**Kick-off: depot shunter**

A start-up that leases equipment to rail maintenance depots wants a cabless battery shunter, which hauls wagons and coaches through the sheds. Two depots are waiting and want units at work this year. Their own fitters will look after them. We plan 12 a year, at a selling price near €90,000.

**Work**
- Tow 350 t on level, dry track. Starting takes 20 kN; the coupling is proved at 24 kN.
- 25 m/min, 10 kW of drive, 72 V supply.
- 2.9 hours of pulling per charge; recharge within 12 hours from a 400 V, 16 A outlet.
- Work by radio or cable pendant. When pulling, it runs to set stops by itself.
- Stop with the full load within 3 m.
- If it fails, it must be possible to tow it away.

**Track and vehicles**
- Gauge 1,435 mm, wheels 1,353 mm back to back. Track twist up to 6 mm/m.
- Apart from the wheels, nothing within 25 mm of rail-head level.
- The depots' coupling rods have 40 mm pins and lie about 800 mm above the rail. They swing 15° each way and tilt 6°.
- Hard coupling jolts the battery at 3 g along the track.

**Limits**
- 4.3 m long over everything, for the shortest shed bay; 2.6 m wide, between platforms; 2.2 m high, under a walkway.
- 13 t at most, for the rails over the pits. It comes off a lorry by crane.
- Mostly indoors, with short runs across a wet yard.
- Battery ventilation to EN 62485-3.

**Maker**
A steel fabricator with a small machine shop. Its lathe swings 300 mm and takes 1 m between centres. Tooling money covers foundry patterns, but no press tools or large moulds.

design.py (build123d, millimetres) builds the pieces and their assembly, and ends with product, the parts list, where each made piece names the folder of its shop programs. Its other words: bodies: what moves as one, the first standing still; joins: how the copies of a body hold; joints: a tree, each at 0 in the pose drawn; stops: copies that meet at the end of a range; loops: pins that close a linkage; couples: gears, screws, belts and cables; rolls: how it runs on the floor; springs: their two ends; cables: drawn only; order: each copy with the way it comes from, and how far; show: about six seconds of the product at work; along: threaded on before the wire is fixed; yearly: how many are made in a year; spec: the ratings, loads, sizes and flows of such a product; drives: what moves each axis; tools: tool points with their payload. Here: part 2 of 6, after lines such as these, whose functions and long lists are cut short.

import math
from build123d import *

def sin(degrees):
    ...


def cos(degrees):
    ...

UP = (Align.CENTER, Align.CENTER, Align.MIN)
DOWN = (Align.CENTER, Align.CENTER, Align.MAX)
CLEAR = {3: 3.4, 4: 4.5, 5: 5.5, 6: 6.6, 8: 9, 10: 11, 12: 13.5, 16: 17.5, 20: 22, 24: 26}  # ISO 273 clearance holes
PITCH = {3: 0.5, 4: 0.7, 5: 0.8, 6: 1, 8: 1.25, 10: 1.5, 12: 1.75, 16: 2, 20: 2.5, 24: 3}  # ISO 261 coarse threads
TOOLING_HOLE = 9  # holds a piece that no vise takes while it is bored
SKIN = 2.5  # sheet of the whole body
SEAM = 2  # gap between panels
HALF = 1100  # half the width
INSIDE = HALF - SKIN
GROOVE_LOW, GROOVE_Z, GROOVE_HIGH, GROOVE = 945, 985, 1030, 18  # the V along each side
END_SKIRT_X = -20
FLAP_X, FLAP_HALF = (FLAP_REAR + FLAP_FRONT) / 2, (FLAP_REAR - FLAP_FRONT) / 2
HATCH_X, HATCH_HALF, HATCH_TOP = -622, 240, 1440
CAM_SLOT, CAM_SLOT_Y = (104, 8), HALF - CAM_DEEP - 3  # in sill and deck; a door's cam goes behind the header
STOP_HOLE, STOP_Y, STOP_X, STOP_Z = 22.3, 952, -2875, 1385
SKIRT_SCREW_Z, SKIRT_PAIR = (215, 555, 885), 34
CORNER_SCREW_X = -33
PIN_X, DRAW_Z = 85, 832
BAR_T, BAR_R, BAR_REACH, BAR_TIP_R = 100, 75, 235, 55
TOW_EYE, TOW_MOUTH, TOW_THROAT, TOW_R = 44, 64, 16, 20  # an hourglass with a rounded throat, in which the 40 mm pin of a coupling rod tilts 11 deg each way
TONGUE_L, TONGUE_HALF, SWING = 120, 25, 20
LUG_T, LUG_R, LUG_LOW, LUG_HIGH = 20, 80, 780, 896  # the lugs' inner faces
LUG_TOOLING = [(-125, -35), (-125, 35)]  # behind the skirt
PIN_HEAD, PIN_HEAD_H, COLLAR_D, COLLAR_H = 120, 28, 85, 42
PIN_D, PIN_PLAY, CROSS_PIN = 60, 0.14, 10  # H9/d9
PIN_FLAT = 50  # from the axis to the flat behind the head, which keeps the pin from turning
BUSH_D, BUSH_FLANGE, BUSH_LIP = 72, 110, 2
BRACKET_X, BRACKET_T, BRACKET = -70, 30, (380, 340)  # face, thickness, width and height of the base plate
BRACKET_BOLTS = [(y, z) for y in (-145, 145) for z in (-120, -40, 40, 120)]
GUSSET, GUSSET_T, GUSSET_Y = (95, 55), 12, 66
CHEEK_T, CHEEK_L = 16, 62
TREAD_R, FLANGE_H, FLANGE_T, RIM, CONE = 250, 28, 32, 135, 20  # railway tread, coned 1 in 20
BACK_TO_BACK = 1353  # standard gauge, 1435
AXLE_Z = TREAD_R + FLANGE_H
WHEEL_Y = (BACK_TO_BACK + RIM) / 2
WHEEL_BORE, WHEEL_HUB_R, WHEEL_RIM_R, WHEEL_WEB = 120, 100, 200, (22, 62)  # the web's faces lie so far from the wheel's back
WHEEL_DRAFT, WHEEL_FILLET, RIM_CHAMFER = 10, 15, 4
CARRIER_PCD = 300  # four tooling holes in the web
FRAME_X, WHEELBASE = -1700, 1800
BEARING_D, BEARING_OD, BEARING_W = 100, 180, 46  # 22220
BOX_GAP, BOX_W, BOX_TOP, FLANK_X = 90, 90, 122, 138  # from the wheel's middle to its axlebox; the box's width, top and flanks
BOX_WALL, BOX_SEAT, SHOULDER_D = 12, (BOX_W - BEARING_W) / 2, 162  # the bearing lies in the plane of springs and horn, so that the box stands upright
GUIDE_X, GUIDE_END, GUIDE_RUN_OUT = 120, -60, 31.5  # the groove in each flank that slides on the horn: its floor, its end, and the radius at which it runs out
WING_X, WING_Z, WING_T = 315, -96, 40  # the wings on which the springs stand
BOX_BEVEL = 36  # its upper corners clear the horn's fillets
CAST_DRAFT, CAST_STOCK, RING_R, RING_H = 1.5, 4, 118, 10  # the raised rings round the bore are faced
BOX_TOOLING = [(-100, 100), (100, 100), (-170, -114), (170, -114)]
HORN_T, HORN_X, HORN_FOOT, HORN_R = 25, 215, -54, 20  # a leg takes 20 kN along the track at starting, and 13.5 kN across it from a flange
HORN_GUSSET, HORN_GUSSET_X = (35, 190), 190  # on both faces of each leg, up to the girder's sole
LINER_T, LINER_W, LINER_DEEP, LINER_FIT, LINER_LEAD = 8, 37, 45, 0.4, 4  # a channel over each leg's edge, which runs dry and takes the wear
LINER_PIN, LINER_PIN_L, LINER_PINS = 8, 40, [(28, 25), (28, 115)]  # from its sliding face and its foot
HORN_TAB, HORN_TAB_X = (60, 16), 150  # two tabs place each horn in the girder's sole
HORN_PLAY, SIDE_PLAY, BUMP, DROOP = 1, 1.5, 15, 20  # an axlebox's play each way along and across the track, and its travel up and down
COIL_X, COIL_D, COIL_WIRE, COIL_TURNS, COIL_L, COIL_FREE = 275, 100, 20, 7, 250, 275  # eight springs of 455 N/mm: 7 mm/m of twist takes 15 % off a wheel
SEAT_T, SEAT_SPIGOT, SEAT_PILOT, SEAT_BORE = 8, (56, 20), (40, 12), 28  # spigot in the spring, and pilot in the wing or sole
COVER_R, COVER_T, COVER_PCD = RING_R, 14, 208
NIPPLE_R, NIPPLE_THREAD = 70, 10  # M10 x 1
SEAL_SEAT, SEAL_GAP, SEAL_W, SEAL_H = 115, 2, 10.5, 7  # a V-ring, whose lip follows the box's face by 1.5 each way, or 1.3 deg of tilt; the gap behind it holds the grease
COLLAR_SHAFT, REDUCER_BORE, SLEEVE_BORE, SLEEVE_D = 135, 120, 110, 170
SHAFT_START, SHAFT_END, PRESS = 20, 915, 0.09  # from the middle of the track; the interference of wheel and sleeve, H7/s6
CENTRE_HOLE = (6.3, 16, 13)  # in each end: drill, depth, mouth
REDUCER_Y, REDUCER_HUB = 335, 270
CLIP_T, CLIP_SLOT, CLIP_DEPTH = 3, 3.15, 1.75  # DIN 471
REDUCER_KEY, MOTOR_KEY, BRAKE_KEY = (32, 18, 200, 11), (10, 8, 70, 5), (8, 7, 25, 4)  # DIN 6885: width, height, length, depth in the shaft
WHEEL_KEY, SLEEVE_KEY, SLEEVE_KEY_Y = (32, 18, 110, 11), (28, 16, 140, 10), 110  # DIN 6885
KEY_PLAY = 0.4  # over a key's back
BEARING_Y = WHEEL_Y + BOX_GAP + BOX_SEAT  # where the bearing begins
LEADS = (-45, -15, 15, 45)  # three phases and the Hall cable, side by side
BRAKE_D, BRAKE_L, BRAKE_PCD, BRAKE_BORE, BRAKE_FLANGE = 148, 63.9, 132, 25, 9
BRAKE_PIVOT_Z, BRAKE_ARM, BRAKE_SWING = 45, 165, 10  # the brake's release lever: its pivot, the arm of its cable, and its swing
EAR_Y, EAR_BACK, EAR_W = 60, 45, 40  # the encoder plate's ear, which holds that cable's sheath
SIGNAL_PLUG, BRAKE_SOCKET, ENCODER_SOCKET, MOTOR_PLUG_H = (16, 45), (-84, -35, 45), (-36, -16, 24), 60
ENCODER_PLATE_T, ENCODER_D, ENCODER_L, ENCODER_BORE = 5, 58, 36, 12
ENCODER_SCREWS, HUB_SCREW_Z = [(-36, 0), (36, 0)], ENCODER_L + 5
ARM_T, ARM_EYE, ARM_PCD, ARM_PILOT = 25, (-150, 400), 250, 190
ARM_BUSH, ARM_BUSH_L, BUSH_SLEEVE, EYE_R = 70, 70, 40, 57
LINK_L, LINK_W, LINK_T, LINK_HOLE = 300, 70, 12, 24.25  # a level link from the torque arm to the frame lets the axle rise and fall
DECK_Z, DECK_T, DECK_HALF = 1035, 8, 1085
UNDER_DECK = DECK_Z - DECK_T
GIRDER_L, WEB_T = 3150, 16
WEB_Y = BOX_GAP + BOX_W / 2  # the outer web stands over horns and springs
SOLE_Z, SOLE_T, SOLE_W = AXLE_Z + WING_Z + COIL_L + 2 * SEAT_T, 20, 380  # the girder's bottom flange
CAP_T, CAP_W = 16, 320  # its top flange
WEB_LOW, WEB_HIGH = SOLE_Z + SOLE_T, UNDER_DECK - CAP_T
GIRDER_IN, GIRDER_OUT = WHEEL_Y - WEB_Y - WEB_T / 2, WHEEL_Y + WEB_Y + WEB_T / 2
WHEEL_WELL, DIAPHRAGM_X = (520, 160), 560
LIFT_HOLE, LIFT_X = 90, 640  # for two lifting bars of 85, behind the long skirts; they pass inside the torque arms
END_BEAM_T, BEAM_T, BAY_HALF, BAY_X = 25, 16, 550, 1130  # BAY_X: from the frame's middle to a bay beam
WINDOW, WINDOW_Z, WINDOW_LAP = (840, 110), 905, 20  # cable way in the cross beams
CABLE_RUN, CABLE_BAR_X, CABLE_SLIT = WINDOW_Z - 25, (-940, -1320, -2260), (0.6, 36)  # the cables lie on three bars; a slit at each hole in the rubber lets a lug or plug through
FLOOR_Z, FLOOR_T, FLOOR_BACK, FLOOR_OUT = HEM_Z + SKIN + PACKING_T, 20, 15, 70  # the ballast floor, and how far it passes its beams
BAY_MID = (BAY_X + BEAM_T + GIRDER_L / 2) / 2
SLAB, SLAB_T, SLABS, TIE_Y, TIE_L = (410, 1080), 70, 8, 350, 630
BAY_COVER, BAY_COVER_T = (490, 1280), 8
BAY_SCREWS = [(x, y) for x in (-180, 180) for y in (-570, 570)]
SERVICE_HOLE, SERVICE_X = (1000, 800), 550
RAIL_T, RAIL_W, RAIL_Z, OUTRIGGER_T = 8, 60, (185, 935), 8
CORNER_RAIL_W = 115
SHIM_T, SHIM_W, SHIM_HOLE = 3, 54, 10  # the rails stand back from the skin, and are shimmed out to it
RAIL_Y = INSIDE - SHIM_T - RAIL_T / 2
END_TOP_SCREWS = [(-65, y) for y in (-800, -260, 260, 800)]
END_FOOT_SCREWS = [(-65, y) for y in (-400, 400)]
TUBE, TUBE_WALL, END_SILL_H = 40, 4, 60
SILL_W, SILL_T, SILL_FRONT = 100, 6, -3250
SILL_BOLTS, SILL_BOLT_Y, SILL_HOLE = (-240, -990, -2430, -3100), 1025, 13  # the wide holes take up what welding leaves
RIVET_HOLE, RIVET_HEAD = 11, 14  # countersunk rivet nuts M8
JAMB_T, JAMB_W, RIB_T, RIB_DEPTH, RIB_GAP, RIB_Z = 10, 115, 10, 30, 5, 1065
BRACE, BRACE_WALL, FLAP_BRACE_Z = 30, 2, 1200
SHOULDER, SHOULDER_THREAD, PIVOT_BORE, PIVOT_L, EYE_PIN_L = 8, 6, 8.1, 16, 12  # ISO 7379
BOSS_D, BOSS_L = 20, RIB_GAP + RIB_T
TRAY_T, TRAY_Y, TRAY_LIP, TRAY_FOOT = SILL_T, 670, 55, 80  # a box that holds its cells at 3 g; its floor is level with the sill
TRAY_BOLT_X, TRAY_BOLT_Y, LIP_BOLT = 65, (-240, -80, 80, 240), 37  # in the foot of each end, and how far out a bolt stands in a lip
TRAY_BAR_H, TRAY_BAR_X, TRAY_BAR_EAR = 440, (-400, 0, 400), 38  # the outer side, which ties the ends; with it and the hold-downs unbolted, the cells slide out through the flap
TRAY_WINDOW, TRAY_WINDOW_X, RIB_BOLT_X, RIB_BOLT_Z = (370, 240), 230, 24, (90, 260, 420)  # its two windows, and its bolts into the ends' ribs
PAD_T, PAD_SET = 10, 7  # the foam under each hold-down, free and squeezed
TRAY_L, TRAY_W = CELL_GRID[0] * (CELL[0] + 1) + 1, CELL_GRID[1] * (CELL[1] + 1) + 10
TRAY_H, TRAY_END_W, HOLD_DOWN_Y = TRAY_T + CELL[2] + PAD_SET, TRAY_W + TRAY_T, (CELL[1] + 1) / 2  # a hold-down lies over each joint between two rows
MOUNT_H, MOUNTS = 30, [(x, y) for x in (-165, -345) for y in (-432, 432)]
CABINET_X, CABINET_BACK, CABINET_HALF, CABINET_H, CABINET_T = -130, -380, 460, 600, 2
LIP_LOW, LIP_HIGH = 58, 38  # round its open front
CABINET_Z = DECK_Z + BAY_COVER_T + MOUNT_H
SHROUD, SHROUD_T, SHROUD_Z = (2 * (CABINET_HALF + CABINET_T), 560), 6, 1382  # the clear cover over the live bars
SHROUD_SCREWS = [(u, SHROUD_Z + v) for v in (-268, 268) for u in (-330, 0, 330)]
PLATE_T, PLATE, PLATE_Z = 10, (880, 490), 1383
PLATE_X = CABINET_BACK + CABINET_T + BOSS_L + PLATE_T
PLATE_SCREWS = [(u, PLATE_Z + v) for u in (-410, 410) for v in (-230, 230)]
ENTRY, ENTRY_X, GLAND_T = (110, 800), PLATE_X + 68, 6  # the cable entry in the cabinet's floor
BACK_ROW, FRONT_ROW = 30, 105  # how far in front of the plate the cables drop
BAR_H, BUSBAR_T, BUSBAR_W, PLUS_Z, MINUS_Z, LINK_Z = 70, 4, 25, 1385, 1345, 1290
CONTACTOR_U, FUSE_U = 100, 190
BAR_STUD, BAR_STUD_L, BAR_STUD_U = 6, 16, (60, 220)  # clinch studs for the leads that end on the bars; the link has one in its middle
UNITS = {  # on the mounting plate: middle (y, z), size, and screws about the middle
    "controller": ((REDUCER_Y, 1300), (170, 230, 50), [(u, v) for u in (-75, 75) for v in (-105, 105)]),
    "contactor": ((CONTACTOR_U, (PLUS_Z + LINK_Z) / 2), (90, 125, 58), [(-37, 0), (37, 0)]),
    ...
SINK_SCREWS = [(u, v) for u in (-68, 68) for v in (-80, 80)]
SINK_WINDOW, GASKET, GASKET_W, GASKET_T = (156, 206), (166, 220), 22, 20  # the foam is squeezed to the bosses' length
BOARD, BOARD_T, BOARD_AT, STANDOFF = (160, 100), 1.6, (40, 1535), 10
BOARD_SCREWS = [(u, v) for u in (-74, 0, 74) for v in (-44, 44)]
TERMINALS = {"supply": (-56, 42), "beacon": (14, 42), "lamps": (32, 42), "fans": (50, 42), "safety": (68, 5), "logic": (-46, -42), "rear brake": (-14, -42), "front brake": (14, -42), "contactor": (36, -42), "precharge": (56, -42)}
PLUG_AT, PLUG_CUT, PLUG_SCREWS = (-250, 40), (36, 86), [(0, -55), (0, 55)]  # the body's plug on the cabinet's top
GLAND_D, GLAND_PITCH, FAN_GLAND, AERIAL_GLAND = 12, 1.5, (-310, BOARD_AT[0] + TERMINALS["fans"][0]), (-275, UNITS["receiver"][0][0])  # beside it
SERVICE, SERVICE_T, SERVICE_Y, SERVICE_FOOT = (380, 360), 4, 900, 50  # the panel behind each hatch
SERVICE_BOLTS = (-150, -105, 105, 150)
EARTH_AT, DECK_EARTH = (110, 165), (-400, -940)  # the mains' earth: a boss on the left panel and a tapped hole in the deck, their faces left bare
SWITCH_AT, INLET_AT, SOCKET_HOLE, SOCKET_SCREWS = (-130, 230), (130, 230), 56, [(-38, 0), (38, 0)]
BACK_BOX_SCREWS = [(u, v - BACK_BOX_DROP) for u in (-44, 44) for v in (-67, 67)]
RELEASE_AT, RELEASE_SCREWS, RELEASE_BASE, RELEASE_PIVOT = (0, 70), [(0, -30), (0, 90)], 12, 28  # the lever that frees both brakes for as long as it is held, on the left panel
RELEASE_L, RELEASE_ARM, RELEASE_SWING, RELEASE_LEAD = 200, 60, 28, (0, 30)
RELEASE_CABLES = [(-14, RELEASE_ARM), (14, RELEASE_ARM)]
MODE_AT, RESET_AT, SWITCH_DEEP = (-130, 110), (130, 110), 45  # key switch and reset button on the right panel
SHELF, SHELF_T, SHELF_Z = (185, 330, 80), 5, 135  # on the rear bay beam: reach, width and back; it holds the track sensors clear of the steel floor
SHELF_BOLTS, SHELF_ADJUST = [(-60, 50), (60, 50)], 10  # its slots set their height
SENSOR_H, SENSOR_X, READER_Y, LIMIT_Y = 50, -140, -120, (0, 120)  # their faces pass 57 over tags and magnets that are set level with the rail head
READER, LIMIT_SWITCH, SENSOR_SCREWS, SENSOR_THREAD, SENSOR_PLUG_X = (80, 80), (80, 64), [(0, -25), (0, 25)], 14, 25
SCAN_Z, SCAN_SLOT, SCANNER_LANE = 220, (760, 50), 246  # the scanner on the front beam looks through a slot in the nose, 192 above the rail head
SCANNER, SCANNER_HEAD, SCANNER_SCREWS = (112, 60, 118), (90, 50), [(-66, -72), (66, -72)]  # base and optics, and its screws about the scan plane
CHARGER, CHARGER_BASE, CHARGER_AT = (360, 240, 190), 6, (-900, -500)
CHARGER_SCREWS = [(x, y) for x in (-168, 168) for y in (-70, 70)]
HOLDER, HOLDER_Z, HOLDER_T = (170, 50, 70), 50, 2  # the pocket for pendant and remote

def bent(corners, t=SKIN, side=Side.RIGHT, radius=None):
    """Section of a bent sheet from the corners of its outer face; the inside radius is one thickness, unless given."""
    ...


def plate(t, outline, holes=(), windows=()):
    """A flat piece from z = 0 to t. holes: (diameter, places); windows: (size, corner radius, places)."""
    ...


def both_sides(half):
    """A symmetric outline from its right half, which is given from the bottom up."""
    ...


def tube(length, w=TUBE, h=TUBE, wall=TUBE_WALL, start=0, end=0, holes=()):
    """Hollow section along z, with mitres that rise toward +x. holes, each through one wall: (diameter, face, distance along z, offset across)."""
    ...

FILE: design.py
def make_weld_boss():
    with BuildPart() as piece:
        Cylinder(BOSS_D / 2, BOSS_L, align=UP)
        chamfer(piece.edges().group_by(Axis.Z)[-1], 0.5)
        Hole(SHOULDER_THREAD / 2)
    return piece.part


# ================================================================ the draw gear, drawn about the pin
BRACKET_REACH = PIN_X - BRACKET_X
PIN_L = LUG_HIGH - LUG_LOW + 2 * LUG_T + COLLAR_H
SPACER_H = LUG_HIGH - DRAW_Z - BAR_T / 2 - 0.5


def eye_section():
    """Half section (radius, z) of the towing eye, about its middle."""
    half = [(TOW_EYE / 2, TOW_THROAT / 2), (TOW_MOUTH / 2, BAR_T / 2), (0, BAR_T / 2)]
    with BuildSketch() as section:
        Polygon(*[(r, -z) for r, z in reversed(half)], *half, align=None)
        fillet(section.vertices().group_by(Axis.X)[1], TOW_R)
    return section.sketch


def make_drawbar():
    with BuildPart() as piece:
        with BuildSketch():
            with BuildLine():
                slant = math.degrees(math.asin((BAR_R - BAR_TIP_R) / BAR_REACH))
                eye = CenterArc((0, 0), BAR_R, 90 - slant, 180 + 2 * slant)
                tip = CenterArc((BAR_REACH, 0), BAR_TIP_R, slant - 90, 180 - 2 * slant)
                Line(eye @ 1, tip @ 0)
                Line(tip @ 1, eye @ 0)
            make_face()
            Rectangle(TONGUE_L, 2 * TONGUE_HALF, align=(Align.MAX, Align.CENTER))
        extrude(amount=BAR_T)
        Hole(BUSH_D / 2, BAR_T + 1)
        chamfer([e for e in piece.edges().filter_by(GeomType.CIRCLE).group_by(Axis.Z)[0] if e.is_closed], 1)
        with BuildSketch(Plane.XZ):
            with Locations((BAR_REACH, BAR_T / 2)):
                add(eye_section())
        revolve(axis=Axis((BAR_REACH, 0, 0), (0, 0, 1)), mode=Mode.SUBTRACT)
    return piece.part


def turned(profile):
    """A round piece about z from its half section (radius, z)."""
    with BuildPart() as piece:
        with BuildSketch(Plane.XZ):
            Polygon(*profile, align=None)
        revolve(axis=Axis.Z)
    return piece.part


def ring_profile(bore, d, h, c=0.5):
    return [(bore / 2 + c, 0), (d / 2 - c, 0), (d / 2, c), (d / 2, h - c), (d / 2 - c, h), (bore / 2 + c, h), (bore / 2, h - c), (bore / 2, c)]


def make_drawbar_bush():
    seat, bore, top = BUSH_D / 2 + 0.04, PIN_D / 2, BAR_T - 2
    return turned([(bore + 1, -BUSH_LIP), (BUSH_FLANGE / 2, -BUSH_LIP), (BUSH_FLANGE / 2, 0), (seat, 0), (seat, top - 1), (seat - 1, top), (bore + 1, top), (bore, top - 1), (bore, 1 - BUSH_LIP)])


def make_drawbar_spacer():
    return turned(ring_profile(PIN_D + 1, BUSH_FLANGE, SPACER_H))


def make_drawbar_pin():
    r, head = (PIN_D - PIN_PLAY) / 2, PIN_HEAD / 2
    with BuildPart() as piece:
        add(turned([(0, -PIN_L), (r - 2, -PIN_L), (r, 2 - PIN_L), (r, 0), (head - 1, 0), (head, 1), (head, PIN_HEAD_H - 2), (head - 2, PIN_HEAD_H), (0, PIN_HEAD_H)]))
        with Locations((0, 0, COLLAR_H / 2 - PIN_L)):
            Cylinder(CROSS_PIN / 2, PIN_D, rotation=(90, 0, 0), mode=Mode.SUBTRACT)
        split(bisect_by=Plane.YZ.offset(-PIN_FLAT))
    return piece.part


def make_pin_collar():
    with BuildPart() as piece:
        add(turned(ring_profile(PIN_D, COLLAR_D, COLLAR_H - 0.5, 1)))
        with Locations((0, 0, COLLAR_H / 2)):
            Cylinder(CROSS_PIN / 2, COLLAR_D, rotation=(90, 0, 0), mode=Mode.SUBTRACT)
    return piece.part


def make_bracket_plate():
    return plate(BRACKET_T, BRACKET, [(CLEAR[24], BRACKET_BOLTS)])


def make_bracket_lug():
    with BuildPart() as piece:
        with BuildSketch():
            Circle(LUG_R)
            Rectangle(BRACKET_REACH, 2 * LUG_R, align=(Align.MAX, Align.CENTER))
            Circle(PIN_D / 2, mode=Mode.SUBTRACT)
            with Locations(*LUG_TOOLING):
                Circle(TOOLING_HOLE / 2, mode=Mode.SUBTRACT)
        extrude(amount=LUG_T)
        chamfer([e for e in piece.edges().group_by(Axis.Z)[-1] if e.is_closed and e.radius > TOOLING_HOLE], 1)
    return piece.part


def make_bracket_gusset():
    long, high = GUSSET
    return plate(GUSSET_T, [(0, 0), (long, 0), (long, 8), (8, high), (0, high)])


def make_bracket_cheek():
    return plate(CHEEK_T, (CHEEK_L, LUG_HIGH - LUG_LOW))


# ================================================================ the frame, with its cross members drawn in (y, z)
def make_girder_sole():
    """Its outer edge lies toward -y, with slots for the horns' tabs and holes for the springs' caps."""
    axles = (-WHEELBASE / 2, WHEELBASE / 2)
    caps, tabs = [[(x + way * reach, -WEB_Y) for x in axles for way in (-1, 1)] for reach in (COIL_X, HORN_TAB_X)]
    return plate(SOLE_T, (GIRDER_L, SOLE_W), [(SEAT_PILOT[0], caps)], [(WHEEL_WELL, 30, [(x, 0) for x in axles]), ((HORN_TAB[0] + 1, HORN_T + 1), 1, tabs)])


def make_girder_web():
    return plate(WEB_T, (GIRDER_L, WEB_HIGH - WEB_LOW), [(LIFT_HOLE, [(-LIFT_X, 0), (LIFT_X, 0)])])


def make_girder_cap():
    return plate(CAP_T, (GIRDER_L, CAP_W))


def make_diaphragm():
    half, snipe = WEB_Y - WEB_T / 2, 15
    return plate(BEAM_T, both_sides([(half - snipe, WEB_LOW), (half, WEB_LOW + snipe), (half, WEB_HIGH - snipe), (half - snipe, WEB_HIGH)]))


LINER_X, HORN_CROWN, HORN_TOP = GUIDE_X + HORN_PLAY, BOX_TOP + BUMP, SOLE_Z - AXLE_Z
LINER_L = HORN_CROWN - HORN_R - HORN_FOOT


def make_horn_plate():
    """About the axle. Its legs carry the liners and take the traction, and its crown is the bump stop."""
    gap, near, far, tab = LINER_X + LINER_T, HORN_TAB_X - HORN_TAB[0] / 2, HORN_TAB_X + HORN_TAB[0] / 2, HORN_TOP + HORN_TAB[1]
    leg = [(gap, HORN_CROWN), (gap, HORN_FOOT), (HORN_X - 40, HORN_FOOT), (HORN_X, HORN_FOOT + 30), (HORN_X, HORN_TOP)]
    with BuildPart() as piece:
        with BuildSketch() as flat:
            Polygon(*both_sides([*leg, (far, HORN_TOP), (far, tab), (near, tab), (near, HORN_TOP)]), align=None)
            fillet(flat.vertices().filter_by_position(Axis.Y, HORN_CROWN - 1, HORN_CROWN + 1), HORN_R)
            with Locations(*both_sides([(LINER_X + x, HORN_FOOT + y) for x, y in LINER_PINS])):
                Circle(LINER_PIN / 2, mode=Mode.SUBTRACT)
        extrude(amount=HORN_T)
    return piece.part


def make_horn_gusset():
    """It hangs from y = 0 and stands out along x; its corner is sniped for the horn's weld."""
    (wide, high), snipe = HORN_GUSSET, 12
    return plate(BEAM_T, [(0, -high), (snipe, -high), (wide, -high / 3), (wide, 0), (snipe, 0), (0, -snipe)])


def make_horn_liner():
    """Its sliding face lies at x = 0 and its foot, which leads the axlebox in, at y = 0. It is milled to suit the welded frame."""
    with BuildPart() as piece:
        Box(LINER_DEEP, LINER_L, LINER_W, align=(Align.MIN, Align.MIN, Align.CENTER))
        chamfer(piece.faces().sort_by(Axis.Y)[0].edges().sort_by(Axis.X)[:3], LINER_LEAD)
        with Locations((LINER_T, 0)):
            Box(LINER_DEEP, LINER_L, HORN_T + LINER_FIT, align=(Align.MIN, Align.MIN, Align.CENTER), mode=Mode.SUBTRACT)
        with Locations(*LINER_PINS):
            Cylinder(LINER_PIN / 2, LINER_W, mode=Mode.SUBTRACT)
    return piece.part


BEAM_GLAND = (-SCANNER_LANE, CABLE_RUN)


def make_end_beam():
    """The rear one takes the drawbar's bracket, and the front one the scanner."""
    low = FLOOR_Z + FLOOR_T
    half = [(BAY_HALF, low), (BAY_HALF, SOLE_Z - 60), (BAY_HALF + 60, SOLE_Z), (GIRDER_OUT, SOLE_Z), (GIRDER_OUT, UNDER_DECK)]
    scanner = [(5, [(u, SCAN_Z + v) for u, v in SCANNER_SCREWS]), (GLAND_D, [BEAM_GLAND])]
    return plate(END_BEAM_T, both_sides(half), [(CLEAR[24], [(y, DRAW_Z + z) for y, z in BRACKET_BOLTS]), *scanner])


BEAM_TOP = [(GIRDER_IN, WEB_HIGH - 10), (GIRDER_IN - 26, UNDER_DECK - CAP_T), (GIRDER_IN - 26, UNDER_DECK)]  # it passes under the girder's cap


def make_bay_beam():
    half = [(BAY_HALF, FLOOR_Z + FLOOR_T), (BAY_HALF, WEB_LOW), (GIRDER_IN - 15, WEB_LOW), (GIRDER_IN, WEB_LOW + 15), *BEAM_TOP]
    return plate(BEAM_T, both_sides(half), [(8, [(u, SHELF_Z + v) for u, v in SHELF_BOLTS])], [(WINDOW, 40, [(0, WINDOW_Z)])])


def make_middle_beam():
    return plate(BEAM_T, both_sides([(GIRDER_IN, WINDOW_Z - 300), *BEAM_TOP]), windows=[(WINDOW, 40, [(0, WINDOW_Z)])])


def make_cable_bar():
    return tube(2 * GIRDER_IN, BRACE, BRACE, BRACE_WALL)


LUG_REACH = BAY_X - WHEELBASE / 2 - ARM_EYE[0] - LINK_L


def make_torque_lug():
    with BuildPart() as piece:
        with BuildSketch():
            Circle(EYE_R)
            Rectangle(LUG_REACH, 2 * EYE_R, align=(Align.MIN, Align.CENTER))
            Circle(ARM_BUSH / 2, mode=Mode.SUBTRACT)
        extrude(amount=ARM_T)
        chamfer([e for e in piece.edges().group_by(Axis.Z)[-1] if e.is_closed], 1)
    return piece.part


def make_ballast_floor():
    """About the frame's middle; the tie rods and the end skirt screw into it."""
    inner, outer, half = BAY_X - FLOOR_BACK, GIRDER_L / 2 + END_BEAM_T + FLOOR_OUT, BAY_HALF + 10
    holes = [(20, [(BAY_MID, -TIE_Y), (BAY_MID, TIE_Y)]), (8, [(x - FRAME_X, y) for x, y in END_FOOT_SCREWS])]
    return plate(FLOOR_T, [(inner, -half), (outer, -half), (outer, half), (inner, half)], holes)


def make_ballast_slab():
    """Adhesion weight; the square hole takes a lifting toggle."""
    return plate(SLAB_T, SLAB, [(CLEAR[20] + 2, [(0, -TIE_Y), (0, TIE_Y)])], [((100, 100), 25, [(0, 0)])])


TRAY_BOLTS = [(way * (TRAY_L / 2 + TRAY_BOLT_X), y + TRAY_T / 2) for way in (-1, 1) for y in TRAY_BOLT_Y]
TRAY_BAR_BOLTS = [(x, -TRAY_W / 2 - LIP_BOLT) for x in TRAY_BAR_X]
RIB_BOLTS = [(way * (TRAY_L / 2 + RIB_BOLT_X), z - TRAY_T) for way in (-1, 1) for z in RIB_BOLT_Z]
HOLD_DOWN_L, HOLD_DOWN_BOLTS = TRAY_L + 2 * TRAY_LIP, [(LIP_BOLT, -HOLD_DOWN_Y), (LIP_BOLT, HOLD_DOWN_Y)]
SERVICE_BOLT_Y = SERVICE_Y + SERVICE_FOOT - 18


def make_deck():
    rear, front = END_SKIRT_X - 2 * SKIN, FRAME_X - GIRDER_L / 2 - END_BEAM_T - 10
    sides = (-1, 1)
    m8 = [(x, s * SILL_BOLT_Y) for x in SILL_BOLTS for s in sides]
    m8 += [(FRAME_X + s * BAY_MID + x, y) for x, y in BAY_SCREWS for s in sides] + END_TOP_SCREWS
    m8 += [(HATCH_X + x, s * SERVICE_BOLT_Y) for x in SERVICE_BOLTS for s in sides] + [(CHARGER_AT[0] + x, CHARGER_AT[1] + y) for x, y in CHARGER_SCREWS]
    m8 += [(FLAP_X + x, s * (TRAY_Y - y)) for x, y in TRAY_BOLTS + TRAY_BAR_BOLTS for s in sides]
    cams = (CAM_SLOT, 2, [(x, s * CAM_SLOT_Y) for x in (FLAP_X, HATCH_X) for s in sides])
    bays = ((GIRDER_L / 2 - BAY_X - BEAM_T, 2 * BAY_HALF), 8, [(FRAME_X + s * BAY_MID, 0) for s in sides])
    service = (SERVICE_HOLE, 60, [(FRAME_X + s * SERVICE_X, 0) for s in sides])
    return plate(DECK_T, [(front, -DECK_HALF), (rear, -DECK_HALF), (rear, DECK_HALF), (front, DECK_HALF)], [(8, m8), (6, [DECK_EARTH])], [bays, service, cams])


def make_bay_cover():
    """The rear one carries the cabinet and lets its cables through; in the front one the same opening lets in air for the cells."""
    x = FRAME_X + BAY_MID
    return plate(BAY_COVER_T, BAY_COVER, [(CLEAR[8], BAY_SCREWS), (8, [(u - x, v) for u, v in MOUNTS])], [(ENTRY, 10, [(ENTRY_X - x, 0)])])


def make_outrigger():
    """It carries the deck's overhang and a skirt rail, and steps back behind the groove."""
    rail, step, snipe = RAIL_Y - RAIL_T / 2, HALF - GROOVE - 8, 38
    outline = [(rail - 45, RAIL_Z[0]), (rail, RAIL_Z[0]), (rail, RAIL_Z[1]), (step, RAIL_Z[1] + 15), (step, UNDER_DECK), (GIRDER_OUT + snipe, UNDER_DECK)]
    outline += [(GIRDER_OUT, UNDER_DECK - snipe), (GIRDER_OUT, WEB_LOW + 15), (GIRDER_OUT + 15, WEB_LOW + 2), (GIRDER_OUT + 80, WEB_LOW + 2)]
    return plate(OUTRIGGER_T, outline, windows=[((90, 340), 40, [((GIRDER_OUT + rail) / 2, 740)])])


def rail(left, right, columns, t=RAIL_T, d=8):
    low, high = RAIL_Z
    return plate(t, [(left, low), (right, low), (right, high), (left, high)], [(d, [(x, z) for x in columns for z in SKIRT_SCREW_Z])])


def make_skirt_rail():
    return rail(-RAIL_W / 2, RAIL_W / 2, (-SKIRT_PAIR / 2, SKIRT_PAIR / 2))


def make_skirt_shim():
    """Picked from sheet of 1 to 5 to bring its rail out to the skin; drawn at 3."""
    return rail(-SHIM_W / 2, SHIM_W / 2, (-SKIRT_PAIR / 2, SKIRT_PAIR / 2), SHIM_T, SHIM_HOLE)


def make_corner_rail():
    return rail(END_SKIRT_X - SKIN - CORNER_RAIL_W, END_SKIRT_X - SKIN, (CORNER_SCREW_X,))


# ================================================================ the running gear, with z along the axle and y up
def tread_r(z):
    """The tread has its nominal radius 70 from the wheel's back."""
    return TREAD_R + (70 - z) / CONE


def wheel_section():
    """Half section (radius, z) from the wheel's back."""
    (back, front), edge = WHEEL_WEB, RIM - RIM_CHAMFER
    bore, tip = WHEEL_BORE / 2, TREAD_R + FLANGE_H
    with BuildSketch() as section:
        corners = [(bore + 1, 0), (WHEEL_HUB_R, 0), (WHEEL_HUB_R + WHEEL_DRAFT / 2, back), (WHEEL_RIM_R - WHEEL_DRAFT / 2, back), (WHEEL_RIM_R, 0), (tip, 0), (tip, FLANGE_T - 8), (tread_r(FLANGE_T + 2), FLANGE_T + 2)]
        corners += [(tread_r(edge), edge), (tread_r(edge) - RIM_CHAMFER, RIM), (WHEEL_RIM_R, RIM), (WHEEL_RIM_R - WHEEL_DRAFT, front), (WHEEL_HUB_R + WHEEL_DRAFT, front), (WHEEL_HUB_R, RIM), (bore + 1, RIM), (bore, RIM - 1), (bore, 1)]
        Polygon(*corners, align=None)
        for picks, r in (((2, 3, 11, 12), WHEEL_FILLET), ((5, 6), 12), ((7,), 14)):
            fillet([section.vertices().sort_by_distance((*corners[k], 0))[0] for k in picks], r)
    return section.sketch


CARRIER_HOLES = [(CARRIER_PCD / 2 * cos(a), CARRIER_PCD / 2 * sin(a)) for a in range(45, 360, 90)]


def keyway_top(d, key):
    """How far a hub's keyway reaches from the axis."""
    return d / 2 + key[1] - key[3] + KEY_PLAY


def make_wheel():  # too large for the lathe, so its tread is milled in circles
    """Pressed on and keyed."""
    with BuildPart() as piece:
        revolve(Plane.XZ * wheel_section(), axis=Axis.Z)
        Box(keyway_top(WHEEL_BORE, WHEEL_KEY), WHEEL_KEY[0], RIM, align=(Align.MIN, Align.CENTER, Align.MIN), mode=Mode.SUBTRACT)
        with Locations(*CARRIER_HOLES):
            Hole(TOOLING_HOLE / 2, RIM)
    return piece.part


SLEEVE_HALF = REDUCER_Y - REDUCER_HUB / 2 - 0.5  # the sleeve's end keeps the reducer's hub against the shaft's body
SHAFT_SEATS = [  # diameter, and where it ends, from the middle of the track
    (SLEEVE_BORE + PRESS, SLEEVE_HALF),  # pressed in up to its shoulder, which sets the wheels' back-to-back
    (REDUCER_BORE - 0.02, REDUCER_Y + REDUCER_HUB / 2),  # h6
    (COLLAR_SHAFT, BACK_TO_BACK / 2),
    (WHEEL_BORE + PRESS, BACK_TO_BACK / 2 + RIM),  # the key carries a wheel's peak of 2.8 kN m by itself, and the fit takes the flange's 13.5 kN
    (SEAL_SEAT, BEARING_Y),
    (BEARING_D + 0.02, SHAFT_END),  # m6
]
CLIP_Y = BEARING_Y + BEARING_W
KEYSEATS = {"sleeve": (SLEEVE_KEY, SLEEVE_BORE, SLEEVE_KEY_Y), "reducer": (REDUCER_KEY, REDUCER_BORE, REDUCER_Y), "wheel": (WHEEL_KEY, WHEEL_BORE, WHEEL_Y)}  # in one line: key, diameter, middle


def shaft_profile(lead=1):
    """Each step has its lead-in chamfer on the side from which its part goes on."""
    first, last = SHAFT_SEATS[0][0] / 2, SHAFT_SEATS[-1][0] / 2
    points = [(first - lead, SHAFT_START), (first, SHAFT_START + lead)]
    for (a, z), (b, _) in zip(SHAFT_SEATS, SHAFT_SEATS[1:]):
        points += [(a / 2, z), (b / 2 - lead, z), (b / 2, z + lead)] if b > a else [(a / 2, z - lead), (a / 2 - lead, z), (b / 2, z)]
    return [*points, (last, SHAFT_END - lead), (last - lead, SHAFT_END)]


def make_wheel_shaft():  # a whole axle is too long for the lathe, so two of these are keyed and shrunk into one sleeve
    drill, deep, mouth = CENTRE_HOLE
    centre = turned([(0, 0), (mouth / 2, 0), (drill / 2, (drill - mouth) / 2), (drill / 2, 0.3 * drill - deep), (0, -deep)])
    with BuildPart() as piece:
        add(turned([(0, SHAFT_START), *shaft_profile(), (0, SHAFT_END)]))
        with BuildSketch(Plane.XZ):
            with Locations((BEARING_D / 2 - CLIP_DEPTH, CLIP_Y)):
                Rectangle(2 * CLIP_DEPTH, CLIP_SLOT, align=Align.MIN)
        revolve(axis=Axis.Z, mode=Mode.SUBTRACT)
        for (width, height, length, depth), d, middle in KEYSEATS.values():
            with BuildSketch(Plane((0, d / 2 - depth, middle), x_dir=(0, 0, 1), z_dir=(0, 1, 0))):
                SlotOverall(length, width)
            extrude(amount=height, mode=Mode.SUBTRACT)
        with Locations(Plane.XY.offset(SHAFT_END), Plane((0, 0, SHAFT_START), z_dir=(0, 0, -1))):
            add(centre, mode=Mode.SUBTRACT)
    return piece.part


def make_axle_sleeve():
    """A keyed muff coupling, which makes the two shafts one rigid axle."""
    with BuildPart() as piece:
        add(turned(ring_profile(SLEEVE_BORE, SLEEVE_D, 2 * SLEEVE_HALF, 1)))
        Box(keyway_top(SLEEVE_BORE, SLEEVE_KEY), SLEEVE_KEY[0], 2 * SLEEVE_HALF, align=(Align.MIN, Align.CENTER, Align.MIN), mode=Mode.SUBTRACT)
    return piece.part

COVER_BOLTS = [(COVER_PCD / 2 * cos(a), COVER_PCD / 2 * sin(a)) for a in range(45, 360, 90)]
BOX_BORES = [(SEAL_SEAT + 2 * SEAL_GAP, 0), (SHOULDER_D, BOX_WALL), (BEARING_OD, BOX_SEAT)]  # diameter, and where it begins
COVER_TAP, COVER_DRILL = 21, 28
GUIDE_W, WING_FLAT = LINER_W + 2 * SIDE_PLAY, COIL_X - COIL_D / 2 - 6  # the wing's top is milled from here outward


def axlebox_casting(stock=0):
    """It parts at its middle and has draft both ways."""
    wing, top = WING_Z + CAST_STOCK, BOX_TOP + CAST_STOCK
    with BuildPart() as piece:
        with BuildSketch(Plane.XY.offset(BOX_W / 2)) as outline:
            Polygon(*both_sides([(WING_X, WING_Z - WING_T), (WING_X, wing), (FLANK_X, wing), (FLANK_X, top - BOX_BEVEL), (FLANK_X - BOX_BEVEL, top)]), align=None)
            fillet(outline.vertices(), 6)
        extrude(amount=BOX_W / 2 - RING_H, both=True, taper=CAST_DRAFT)
        with Locations((0, 0, BOX_W - RING_H)):
            Cone(RING_R + 1, RING_R - stock / RING_H, RING_H + stock, align=UP)
        with Locations((0, 0, RING_H)):
            Cone(RING_R - stock / RING_H, RING_R + 1, RING_H + stock, align=DOWN)
        fillet([e for e in piece.edges().filter_by(GeomType.CIRCLE) if abs(e.radius - RING_R - 1) < 0.01], 2)
    return piece.part


def make_axlebox():
    with BuildPart() as piece:
        add(axlebox_casting())
        with BuildSketch():  # its top and the tops of its wings are milled
            with Locations((WING_FLAT - 10, WING_Z)):
                RectangleRounded(WING_X, 40, 10, align=Align.MIN)
            mirror(about=Plane.YZ)
            with Locations((0, BOX_TOP)):
                Rectangle(2 * WING_X, 2 * CAST_STOCK, align=(Align.CENTER, Align.MIN))
        extrude(amount=BOX_W, mode=Mode.SUBTRACT)
        with BuildSketch(Plane.XY.offset(BOX_W / 2)):
            SlotCenterPoint((GUIDE_X + GUIDE_RUN_OUT, BOX_TOP), (GUIDE_X + GUIDE_RUN_OUT, GUIDE_END), 2 * GUIDE_RUN_OUT)
            mirror(about=Plane.YZ)
        extrude(amount=GUIDE_W / 2, both=True, mode=Mode.SUBTRACT)
        for d, z in BOX_BORES:
            with Locations((0, 0, z)):
                Cylinder(d / 2, BOX_W, align=UP, mode=Mode.SUBTRACT)
        chamfer(piece.edges().group_by(Axis.Z)[-1].sort_by(SortBy.RADIUS)[0], 1)
        with Locations(*BOX_TOOLING):
            Hole(TOOLING_HOLE / 2, BOX_W)
        with Locations(*[(x, y, BOX_W) for x, y in COVER_BOLTS]):
            Cylinder(12 / 2, COVER_TAP, align=DOWN, mode=Mode.SUBTRACT)
            Cylinder((12 - PITCH[12]) / 2, COVER_DRILL, align=DOWN, mode=Mode.SUBTRACT)
        with Locations(*[Plane((x, WING_Z, BOX_W / 2), z_dir=(0, 1, 0)) for x in (-COIL_X, COIL_X)]):
            Hole(SEAT_PILOT[0] / 2, WING_T + 1)
    return piece.part


SPIGOT_L, SPIGOT_D, COVER_FLOOR = BOX_W - BOX_SEAT - BEARING_W, BEARING_OD - 0.08, -2


def make_end_cover():
    """z = 0 seats on the axlebox. Its spigot holds the bearing; it is the box that floats, on its horn."""
    outside = [(SHOULDER_D / 2, -SPIGOT_L), (SPIGOT_D / 2 - 1, -SPIGOT_L), (SPIGOT_D / 2, 1 - SPIGOT_L), (SPIGOT_D / 2, 0), (COVER_R, 0), (COVER_R, COVER_T - 1), (COVER_R - 1, COVER_T)]
    with BuildPart() as piece:
        add(turned([*outside, (0, COVER_T), (0, COVER_FLOOR), (SHOULDER_D / 2, COVER_FLOOR)]))
        with Locations(*COVER_BOLTS):
            Hole(CLEAR[12] / 2, COVER_T + 1)
        with Locations((0, -NIPPLE_R)):
            Hole(NIPPLE_THREAD / 2, SPIGOT_L)
    return piece.part


def make_axle_spring():
    return ring(COIL_D - 2 * COIL_WIRE, COIL_D, COIL_L)


def spring_seat(bore):
    """z = 0 lies on the wing or the sole, and the spigot stands in the spring."""
    pilot, low, spigot, high, rim = SEAT_PILOT[0] / 2 - 0.2, -SEAT_PILOT[1], SEAT_SPIGOT[0] / 2, SEAT_T + SEAT_SPIGOT[1], COIL_D / 2 + 2
    return turned([(bore / 2, low), (pilot - 1, low), (pilot, low + 1), (pilot, 0), (rim, 0), (rim, SEAT_T), (spigot, SEAT_T), (spigot, high - 3), (spigot - 3, high), (bore / 2, high)])


def make_spring_seat():
    return spring_seat(SEAT_BORE)


def make_spring_cap():
    """Tapped for the rod whose washer stops the axlebox from dropping further."""
    return spring_seat(20)


ARM_BOLTS = [(ARM_PCD / 2 * cos(a), ARM_PCD / 2 * sin(a)) for a in range(0, 360, 45)]
ARM_TOOLING = [(k * ARM_EYE[0], k * ARM_EYE[1]) for k in (0.45, 0.8)]


def make_torque_arm():
    big, small, reach = ARM_PCD / 2 + 30, EYE_R, math.hypot(*ARM_EYE)
    toward, slant = math.degrees(math.atan2(ARM_EYE[1], ARM_EYE[0])), math.degrees(math.acos((big - small) / reach))
    with BuildPart() as piece:
        with BuildSketch():
            with BuildLine():
                hub = CenterArc((0, 0), big, toward + slant, 360 - 2 * slant)
                eye = CenterArc(ARM_EYE, small, toward - slant, 2 * slant)
                Line(hub @ 1, eye @ 0)
                Line(eye @ 1, hub @ 0)
            make_face()
            Circle(ARM_PILOT / 2, mode=Mode.SUBTRACT)  # sits on the reducer's spigot
            with Locations(*ARM_BOLTS):
                Circle(CLEAR[16] / 2, mode=Mode.SUBTRACT)
            with Locations(*ARM_TOOLING):
                Circle(TOOLING_HOLE / 2, mode=Mode.SUBTRACT)
            with Locations(ARM_EYE):
                Circle(ARM_BUSH / 2, mode=Mode.SUBTRACT)
        extrude(amount=ARM_T)
        chamfer([e for e in piece.edges().group_by(Axis.Z)[-1] if e.is_closed and abs(e.radius - ARM_BUSH / 2) < 0.1], 1)
    return piece.part


def make_torque_link():
    """Two of these are loose plates, so that the bolts clamp both bushes' sleeves between them."""
    with BuildPart() as piece:
        with BuildSketch():
            SlotCenterToCenter(LINK_L, LINK_W)
            with GridLocations(LINK_L, 0, 2, 1):
                Circle(LINK_HOLE / 2, mode=Mode.SUBTRACT)
        extrude(amount=LINK_T)
    return piece.part


BRAKE_SCREWS = [(BRAKE_PCD / 2 * cos(a), BRAKE_PCD / 2 * sin(a)) for a in (30, 150, 270)]


def make_encoder_plate():
    low, top, ear = -BRAKE_D / 2 - 4, BRAKE_ARM + 15, EAR_BACK + ENCODER_PLATE_T
    with BuildPart() as piece:
        extrude(Plane.YZ * bent([(low, 0), (EAR_Y, 0), (EAR_Y, ear / 2)], ENCODER_PLATE_T, Side.LEFT), amount=BRAKE_D / 2, both=True)
        extrude(Plane.YZ * bent([(EAR_Y - ENCODER_PLATE_T, ear / 2), (EAR_Y - ENCODER_PLATE_T, ear), (top, ear)], ENCODER_PLATE_T), amount=BRAKE_D / 2, both=True)
        with BuildSketch():
            Polygon(*both_sides([(EAR_W / 2, low), (68, 15), (68, 44), (EAR_W / 2, 44), (EAR_W / 2, top)]), align=None)
            Circle(14, mode=Mode.SUBTRACT)
            with Locations(*BRAKE_SCREWS, (0, BRAKE_ARM)):
                Circle(CLEAR[6] / 2, mode=Mode.SUBTRACT)
            with Locations(*ENCODER_SCREWS):
                Circle(4 / 2, mode=Mode.SUBTRACT)
        extrude(amount=ear, mode=Mode.INTERSECT)
    return piece.part


# ================================================================ battery trays and switchgear mounts
def make_battery_tray():
    """Inner wall and floor; the floor runs out toward -y, up to the sill."""
    wall, reach = TRAY_W / 2 + TRAY_T, INSIDE - SILL_W - TRAY_Y - 2
    with BuildPart() as piece:
        extrude(Plane.YZ * bent([(-reach, 0), (wall, 0), (wall, TRAY_H - 2 * TRAY_T)], TRAY_T, Side.LEFT), amount=TRAY_L / 2, both=True)
        with Locations(*TRAY_BAR_BOLTS):
            Hole(CLEAR[8] / 2, TRAY_T + 1)
    return piece.part


def make_tray_bar():
    face = -TRAY_W / 2
    with BuildPart() as piece:
        extrude(Plane.YZ * bent([(face, TRAY_BAR_H), (face, 0), (face - TRAY_LIP, 0)], TRAY_T), amount=TRAY_L / 2 + TRAY_BAR_EAR, both=True)
        with Locations(*TRAY_BAR_BOLTS):
            Hole(CLEAR[8] / 2, TRAY_T + 1)
        with BuildSketch(Plane.XZ.offset(-face)):
            with Locations((-TRAY_WINDOW_X, TRAY_BAR_H / 2), (TRAY_WINDOW_X, TRAY_BAR_H / 2)):
                RectangleRounded(*TRAY_WINDOW, 40)
            with Locations(*RIB_BOLTS):
                Circle(CLEAR[8] / 2)
        extrude(amount=TRAY_T, mode=Mode.SUBTRACT)
    return piece.part


def make_tray_end():
    """A channel: its foot reaches out past the lip that stiffens its top and takes the hold-downs."""
    with BuildPart() as piece:
        extrude(Plane.XZ * bent([(TRAY_LIP, TRAY_H), (0, TRAY_H), (0, 0), (TRAY_FOOT, 0)], TRAY_T, Side.LEFT), amount=TRAY_END_W / 2, both=True)
        with Locations(*[(TRAY_BOLT_X, y, 0) for y in TRAY_BOLT_Y], *[(x, y, TRAY_H) for x, y in HOLD_DOWN_BOLTS]):
            Cylinder(CLEAR[8] / 2, 2 * TRAY_T, mode=Mode.SUBTRACT)
    return piece.part


def make_tray_rib():
    """It closes the outer edge of a tray's end, and is tapped for the bar."""
    low, high, snipe = TRAY_T, TRAY_H - TRAY_T, 8
    outline = [(TRAY_T + snipe, low), (TRAY_LIP, low), (TRAY_LIP, high), (TRAY_T + snipe, high), (TRAY_T, high - snipe), (TRAY_T, low + snipe)]
    return plate(RIB_T, outline, [(8, [(RIB_BOLT_X, z) for z in RIB_BOLT_Z])])


def make_hold_down():
    return tube(HOLD_DOWN_L, holes=[(CLEAR[8], (face, 0), z, 0) for z in (TRAY_LIP - LIP_BOLT, HOLD_DOWN_L - TRAY_LIP + LIP_BOLT) for face in (-1, 1)])


TUBE_PLUG = (3, 10)  # head and shank


def make_tube_plug():  # its ribs are drawn pressed flat
    """The tube's end lies on z = 0."""
    (head, shank), bore = TUBE_PLUG, TUBE - 2 * TUBE_WALL
    with BuildPart() as piece:
        with BuildSketch():
            RectangleRounded(TUBE, TUBE, 1.5 * TUBE_WALL)
        extrude(amount=head)
        fillet(piece.edges().group_by(Axis.Z)[-1], head / 2)
        with BuildSketch():
            RectangleRounded(bore, bore, 0.5 * TUBE_WALL)
            Rectangle(bore - 6, bore - 6, mode=Mode.SUBTRACT)
        extrude(amount=-shank)
    return piece.part


def make_hold_down_pad():
    """Closed-cell foam, drawn before it is squeezed."""
    return plate(PAD_T, (TRAY_L - 2 * SEAM, TUBE))


SINKS = [(side * UNITS["controller"][0][0], UNITS["controller"][0][1]) for side in (-1, 1)]


def make_cabinet():
    """Floor, back and top in one piece, with two lips for the cover."""
    section = bent([(CABINET_X, LIP_LOW), (CABINET_X, 0), (CABINET_BACK, 0), (CABINET_BACK, CABINET_H), (CABINET_X, CABINET_H), (CABINET_X, CABINET_H - LIP_HIGH)], CABINET_T)
    with BuildPart() as piece:
        extrude(Plane.XZ * section, amount=CABINET_HALF, both=True)
        with BuildSketch():
            with Locations(*MOUNTS):
                Circle(CLEAR[8] / 2)
            with Locations((ENTRY_X, 0)):
                RectangleRounded(*ENTRY, 10)
        extrude(amount=CABINET_T, mode=Mode.SUBTRACT)
        with BuildSketch(Plane.XY.offset(CABINET_H)):
            with Locations(PLUG_AT):
                RectangleRounded(*PLUG_CUT, 3)
                with Locations(*PLUG_SCREWS):
                    Circle(CLEAR[5] / 2)
            with Locations(FAN_GLAND, AERIAL_GLAND):
                Circle(GLAND_D / 2 + 0.25)
        extrude(amount=-CABINET_T, mode=Mode.SUBTRACT)
        with BuildSketch(Plane.YZ.offset(CABINET_BACK)):
            with Locations(*[(u, v - CABINET_Z) for u, v in SINKS]):
                RectangleRounded(*SINK_WINDOW, 5)
        extrude(amount=CABINET_T, mode=Mode.SUBTRACT)
        with BuildSketch(Plane.YZ.offset(CABINET_X)):
            with Locations(*[(u, v - CABINET_Z) for u, v in SHROUD_SCREWS]):
                Circle(CLEAR[6] / 2)
        extrude(amount=-CABINET_T, mode=Mode.SUBTRACT)
    return piece.part


def make_cabinet_cover():
    return plate(SHROUD_T, SHROUD, [(CLEAR[6] + 0.4, [(u, v - SHROUD_Z) for u, v in SHROUD_SCREWS])])


def make_cabinet_side():
    return plate(CABINET_T, (CABINET_X - CABINET_BACK, CABINET_H))


def make_sink_gasket():
    """Closed-cell foam between the mounting plate and the cabinet's back, drawn before it is squeezed."""
    return plate(GASKET_T, [size + 2 * GASKET_W for size in GASKET], windows=[(GASKET, 5, [(0, 0)])])


def unit_screws(name, side=1):
    (u, v), _, screws = UNITS[name]
    return [(side * u + a, v + b) for a, b in screws]


UNIT_SCREWS = unit_screws("controller", -1) + [place for name in UNITS for place in unit_screws(name)]
STANDOFFS = [(BOARD_AT[0] + u, BOARD_AT[1] + v) for u, v in BOARD_SCREWS]


def make_mounting_plate():
    half, low, high = PLATE[0] / 2, PLATE_Z - PLATE[1] / 2, PLATE_Z + PLATE[1] / 2
    sinks = [(u + a, v + b) for u, v in SINKS for a, b in SINK_SCREWS]
    return plate(PLATE_T, both_sides([(half, low), (half, high)]), [(CLEAR[6], PLATE_SCREWS), (5, UNIT_SCREWS + sinks), (3, STANDOFFS)])


POWER_D, PHASE_D, SIGNAL_D, BOWDEN_D, SCANNER_LEAD_D, WIRE_D = 14, 10, 7, 6, 6, 5  # cables
CENTRE_LEADS = {"rear brake": BOARD_AT[0] + TERMINALS["rear brake"][0], "front brake": BOARD_AT[0] + TERMINALS["front brake"][0], "rear encoder": -200, "front encoder": -180, "pendant": -160, "mode": -140, "reader": READER_Y}
CENTRE_LEADS |= {"charger": 143, "pendant stop": 158, "reset": 173, "first limit": 210, "second limit": 228, "scanner": SCANNER_LANE}  # these leave the safety relay
PHASE_LEADS, HALL_LEADS = [[side * REDUCER_Y + u for side in (-1, 1) for u in leads] for leads in (LEADS[:3], LEADS[3:])]
BATTERY_LEADS, CHARGE_LEAD, BOWDEN_LANES = (FUSE_U, -CONTACTOR_U), -BAR_STUD_U[0], (-255, -230)


def slit_rubber(size, rows, turn):
    """A sheet that closes round each cable. rows: (diameter, places); turn: the way of the slits."""
    with BuildPart() as piece:
        with BuildSketch():
            Rectangle(*size)
            for d, places in rows:
                with Locations(*places):
                    Circle(d / 2, mode=Mode.SUBTRACT)
                    Rectangle(*CABLE_SLIT, rotation=turn, mode=Mode.SUBTRACT)
        extrude(amount=GLAND_T)
    return piece.part


def make_gland_plate():
    """Where the cables enter the cabinet."""
    back, front = PLATE_X + BACK_ROW - ENTRY_X, PLATE_X + FRONT_ROW - ENTRY_X
    signals = [(back, u) for u in HALL_LEADS] + [(front, u) for u in CENTRE_LEADS.values()]
    rows = [(POWER_D, [(back, u) for u in BATTERY_LEADS]), (PHASE_D, [(back, u) for u in PHASE_LEADS] + [(front, CHARGE_LEAD)]), (SIGNAL_D, signals)]
    return slit_rubber((ENTRY[0] + 30, ENTRY[1] + 30), rows, 90)


def make_beam_grommet():
    """Over a cross beam's window; it carries the cables clear of its edges."""
    rows = [(POWER_D, BATTERY_LEADS), (PHASE_D, [*PHASE_LEADS, CHARGE_LEAD]), (SIGNAL_D, [*HALL_LEADS, *CENTRE_LEADS.values()]), (BOWDEN_D, BOWDEN_LANES[:1])]
    return slit_rubber([size + 2 * WINDOW_LAP for size in WINDOW], [(d, [(u, CABLE_RUN - WINDOW_Z) for u in leads]) for d, leads in rows], 0)


SENSOR_SPOTS = [(SENSOR_X, y) for y in (READER_Y, *LIMIT_Y)]


def make_sensor_shelf():
    """Its back lies on x = 0. It is stainless, so that it doesn't shield the limit switches from their magnets."""
    reach, width, back = SHELF
    with BuildPart() as piece:
        extrude(Plane.XZ * bent([(0, back), (0, 0), (-reach, 0)], SHELF_T), amount=width / 2, both=True)
        with BuildSketch():
            with Locations(*SENSOR_SPOTS):
                with Locations(*SENSOR_SCREWS):
                    Circle(CLEAR[5] / 2)
                with Locations((SENSOR_PLUG_X, 0)):
                    Circle(SIGNAL_PLUG[0] / 2 + 3)
        extrude(amount=SHELF_T, mode=Mode.SUBTRACT)
        with BuildSketch(Plane.YZ):
            with Locations(*SHELF_BOLTS):
                SlotCenterToCenter(2 * SHELF_ADJUST, CLEAR[8], rotation=90)
        extrude(amount=-SHELF_T, mode=Mode.SUBTRACT)
    return piece.part


def make_busbar():
    return plate(BUSBAR_T, (2 * REDUCER_Y + BUSBAR_W + 5, BUSBAR_W), [(CLEAR[8], [(-REDUCER_Y, 0), (CONTACTOR_U, 0), (REDUCER_Y, 0)]), (BAR_STUD, [(u, 0) for u in BAR_STUD_U])])


def make_fuse_link():
    half = (FUSE_U - CONTACTOR_U) / 2
    return plate(BUSBAR_T, (2 * half + BUSBAR_W + 5, BUSBAR_W), [(CLEAR[8], [(-half, 0), (half, 0)]), (BAR_STUD, [(0, 0)])])


def make_relay_board():
    with BuildPart() as piece:
        with BuildSketch():
            Rectangle(*BOARD)
            with Locations(*BOARD_SCREWS):
                Circle(3.2 / 2, mode=Mode.SUBTRACT)
        extrude(amount=BOARD_T)
    return piece.part


def hatch_panel(holes):
    """Its face lies at y = 0 and its foot points to -y. holes: (diameter, middles, places about each middle)."""
    (width, height), units = SERVICE, (SWITCH_AT, INLET_AT)
    with BuildPart() as piece:
        extrude(Plane.YZ * bent([(SERVICE_T, height), (SERVICE_T, 0), (-SERVICE_FOOT, 0)], SERVICE_T), amount=width / 2, both=True)
        with Locations(*[(x, SERVICE_Y - SERVICE_BOLT_Y) for x in SERVICE_BOLTS]):
            Hole(CLEAR[8] / 2, SERVICE_T + 1)
        with BuildSketch(Plane.XZ):
            for d, middles, places in [(SOCKET_HOLE, units, [(0, 0)]), (CLEAR[5], units, SOCKET_SCREWS), *holes]:
                with Locations(*middles):
                    with Locations(*places):
                        Circle(d / 2)
        extrude(amount=-SERVICE_T, mode=Mode.SUBTRACT)
    return piece.part


def make_service_panel():
    return hatch_panel([(CLEAR[5], (SWITCH_AT, INLET_AT), BACK_BOX_SCREWS), (CLEAR[6], [RELEASE_AT], RELEASE_SCREWS), (2 * BOWDEN_D, [RELEASE_AT], [*RELEASE_CABLES, RELEASE_LEAD])])


def make_control_panel():
    return hatch_panel([(STOP_HOLE, (MODE_AT, RESET_AT), [(0, 0)])])


def make_pendant_holder():
    half, depth, height = HOLDER[0] / 2, HOLDER[1], HOLDER[2]
    with BuildPart() as piece:
        extrude(bent([(-half, 0), (-half, -depth), (half, -depth), (half, 0)], HOLDER_T, Side.LEFT), amount=height, dir=(0, 0, 1))
    return piece.part


# ================================================================ standard parts
HEXAGON = {6: (10, 4, 5.2), 8: (13, 5.3, 6.8), 12: (18, 7.5, 10.8), 16: (24, 10, 14.8), 20: (30, 12.5, 18), 24: (36, 15, 21.5)}  # ISO 4017 and 4032: across flats, head, nut
SOCKET = {3: (5.5, 2.5), 4: (7, 3), 5: (8.5, 4), 6: (10, 5)}  # ISO 4762: head, key


def make_hex_bolt(d, length):
    with BuildPart() as piece:
        with BuildSketch():
            RegularPolygon(HEXAGON[d][0] / 2, 6, major_radius=False)
        extrude(amount=HEXAGON[d][1])
        Cylinder(d / 2, length, align=DOWN)
    return piece.part


def make_lock_nut(d):  # ISO 7040
    flats, _, high = HEXAGON[d]
    with BuildPart() as piece:
        with BuildSketch():
            RegularPolygon(flats / 2, 6, major_radius=False)
        extrude(amount=high)
        with Locations((0, 0, high)):
            Cone(0.47 * flats, 0.4 * flats, 0.3 * d, align=UP)
        Hole(d / 2, 2 * d)
    return piece.part


RIVET_L, RIVET_THREAD = 17, 8


def make_rivet_nut():  # drawn before it is set
    body, head, low = RIVET_HOLE / 2 - 0.05, RIVET_HEAD / 2, RIVET_THREAD - RIVET_L
    return turned([(4, -RIVET_L), (body - 0.4, -RIVET_L), (body, 0.4 - RIVET_L), (body, body - head), (head, 0), (4.5, 0), (4.5, low), (4, low)])


def with_socket(screw, top, key, depth):
    with BuildPart() as piece:
        add(screw)
        with BuildSketch(Plane.XY.offset(top)):
            RegularPolygon(key / 2, 6, major_radius=False)
        extrude(amount=-depth, mode=Mode.SUBTRACT)
    return piece.part


def make_cap_screw(d, length):
    head, key = SOCKET[d]
    return with_socket(turned([(0, -length), (d / 2, -length), (d / 2, 0), (head / 2, 0), (head / 2, d), (0, d)]), d, key, d / 2)


def make_button_screw(length):  # ISO 7380 M8
    return with_socket(turned([(0, -length), (4, -length), (4, 0), (7, 0), (7, 0.8), (5.8, 2.8), (3.2, 4.4), (0, 4.4)]), 4.4, 5, 2.6)


def make_shoulder_screw(length):  # ISO 7379
    m, r, top = SHOULDER_THREAD / 2, SHOULDER / 2, length + 5.5
    return with_socket(turned([(0, -11), (m, -11), (m, 0), (r, 0), (r, length), (6.5, length), (6.5, top), (0, top)]), top, 4, 3.3)


def ring(bore, d, h):
    return turned([(bore / 2, 0), (d / 2, 0), (d / 2, h), (bore / 2, h)])
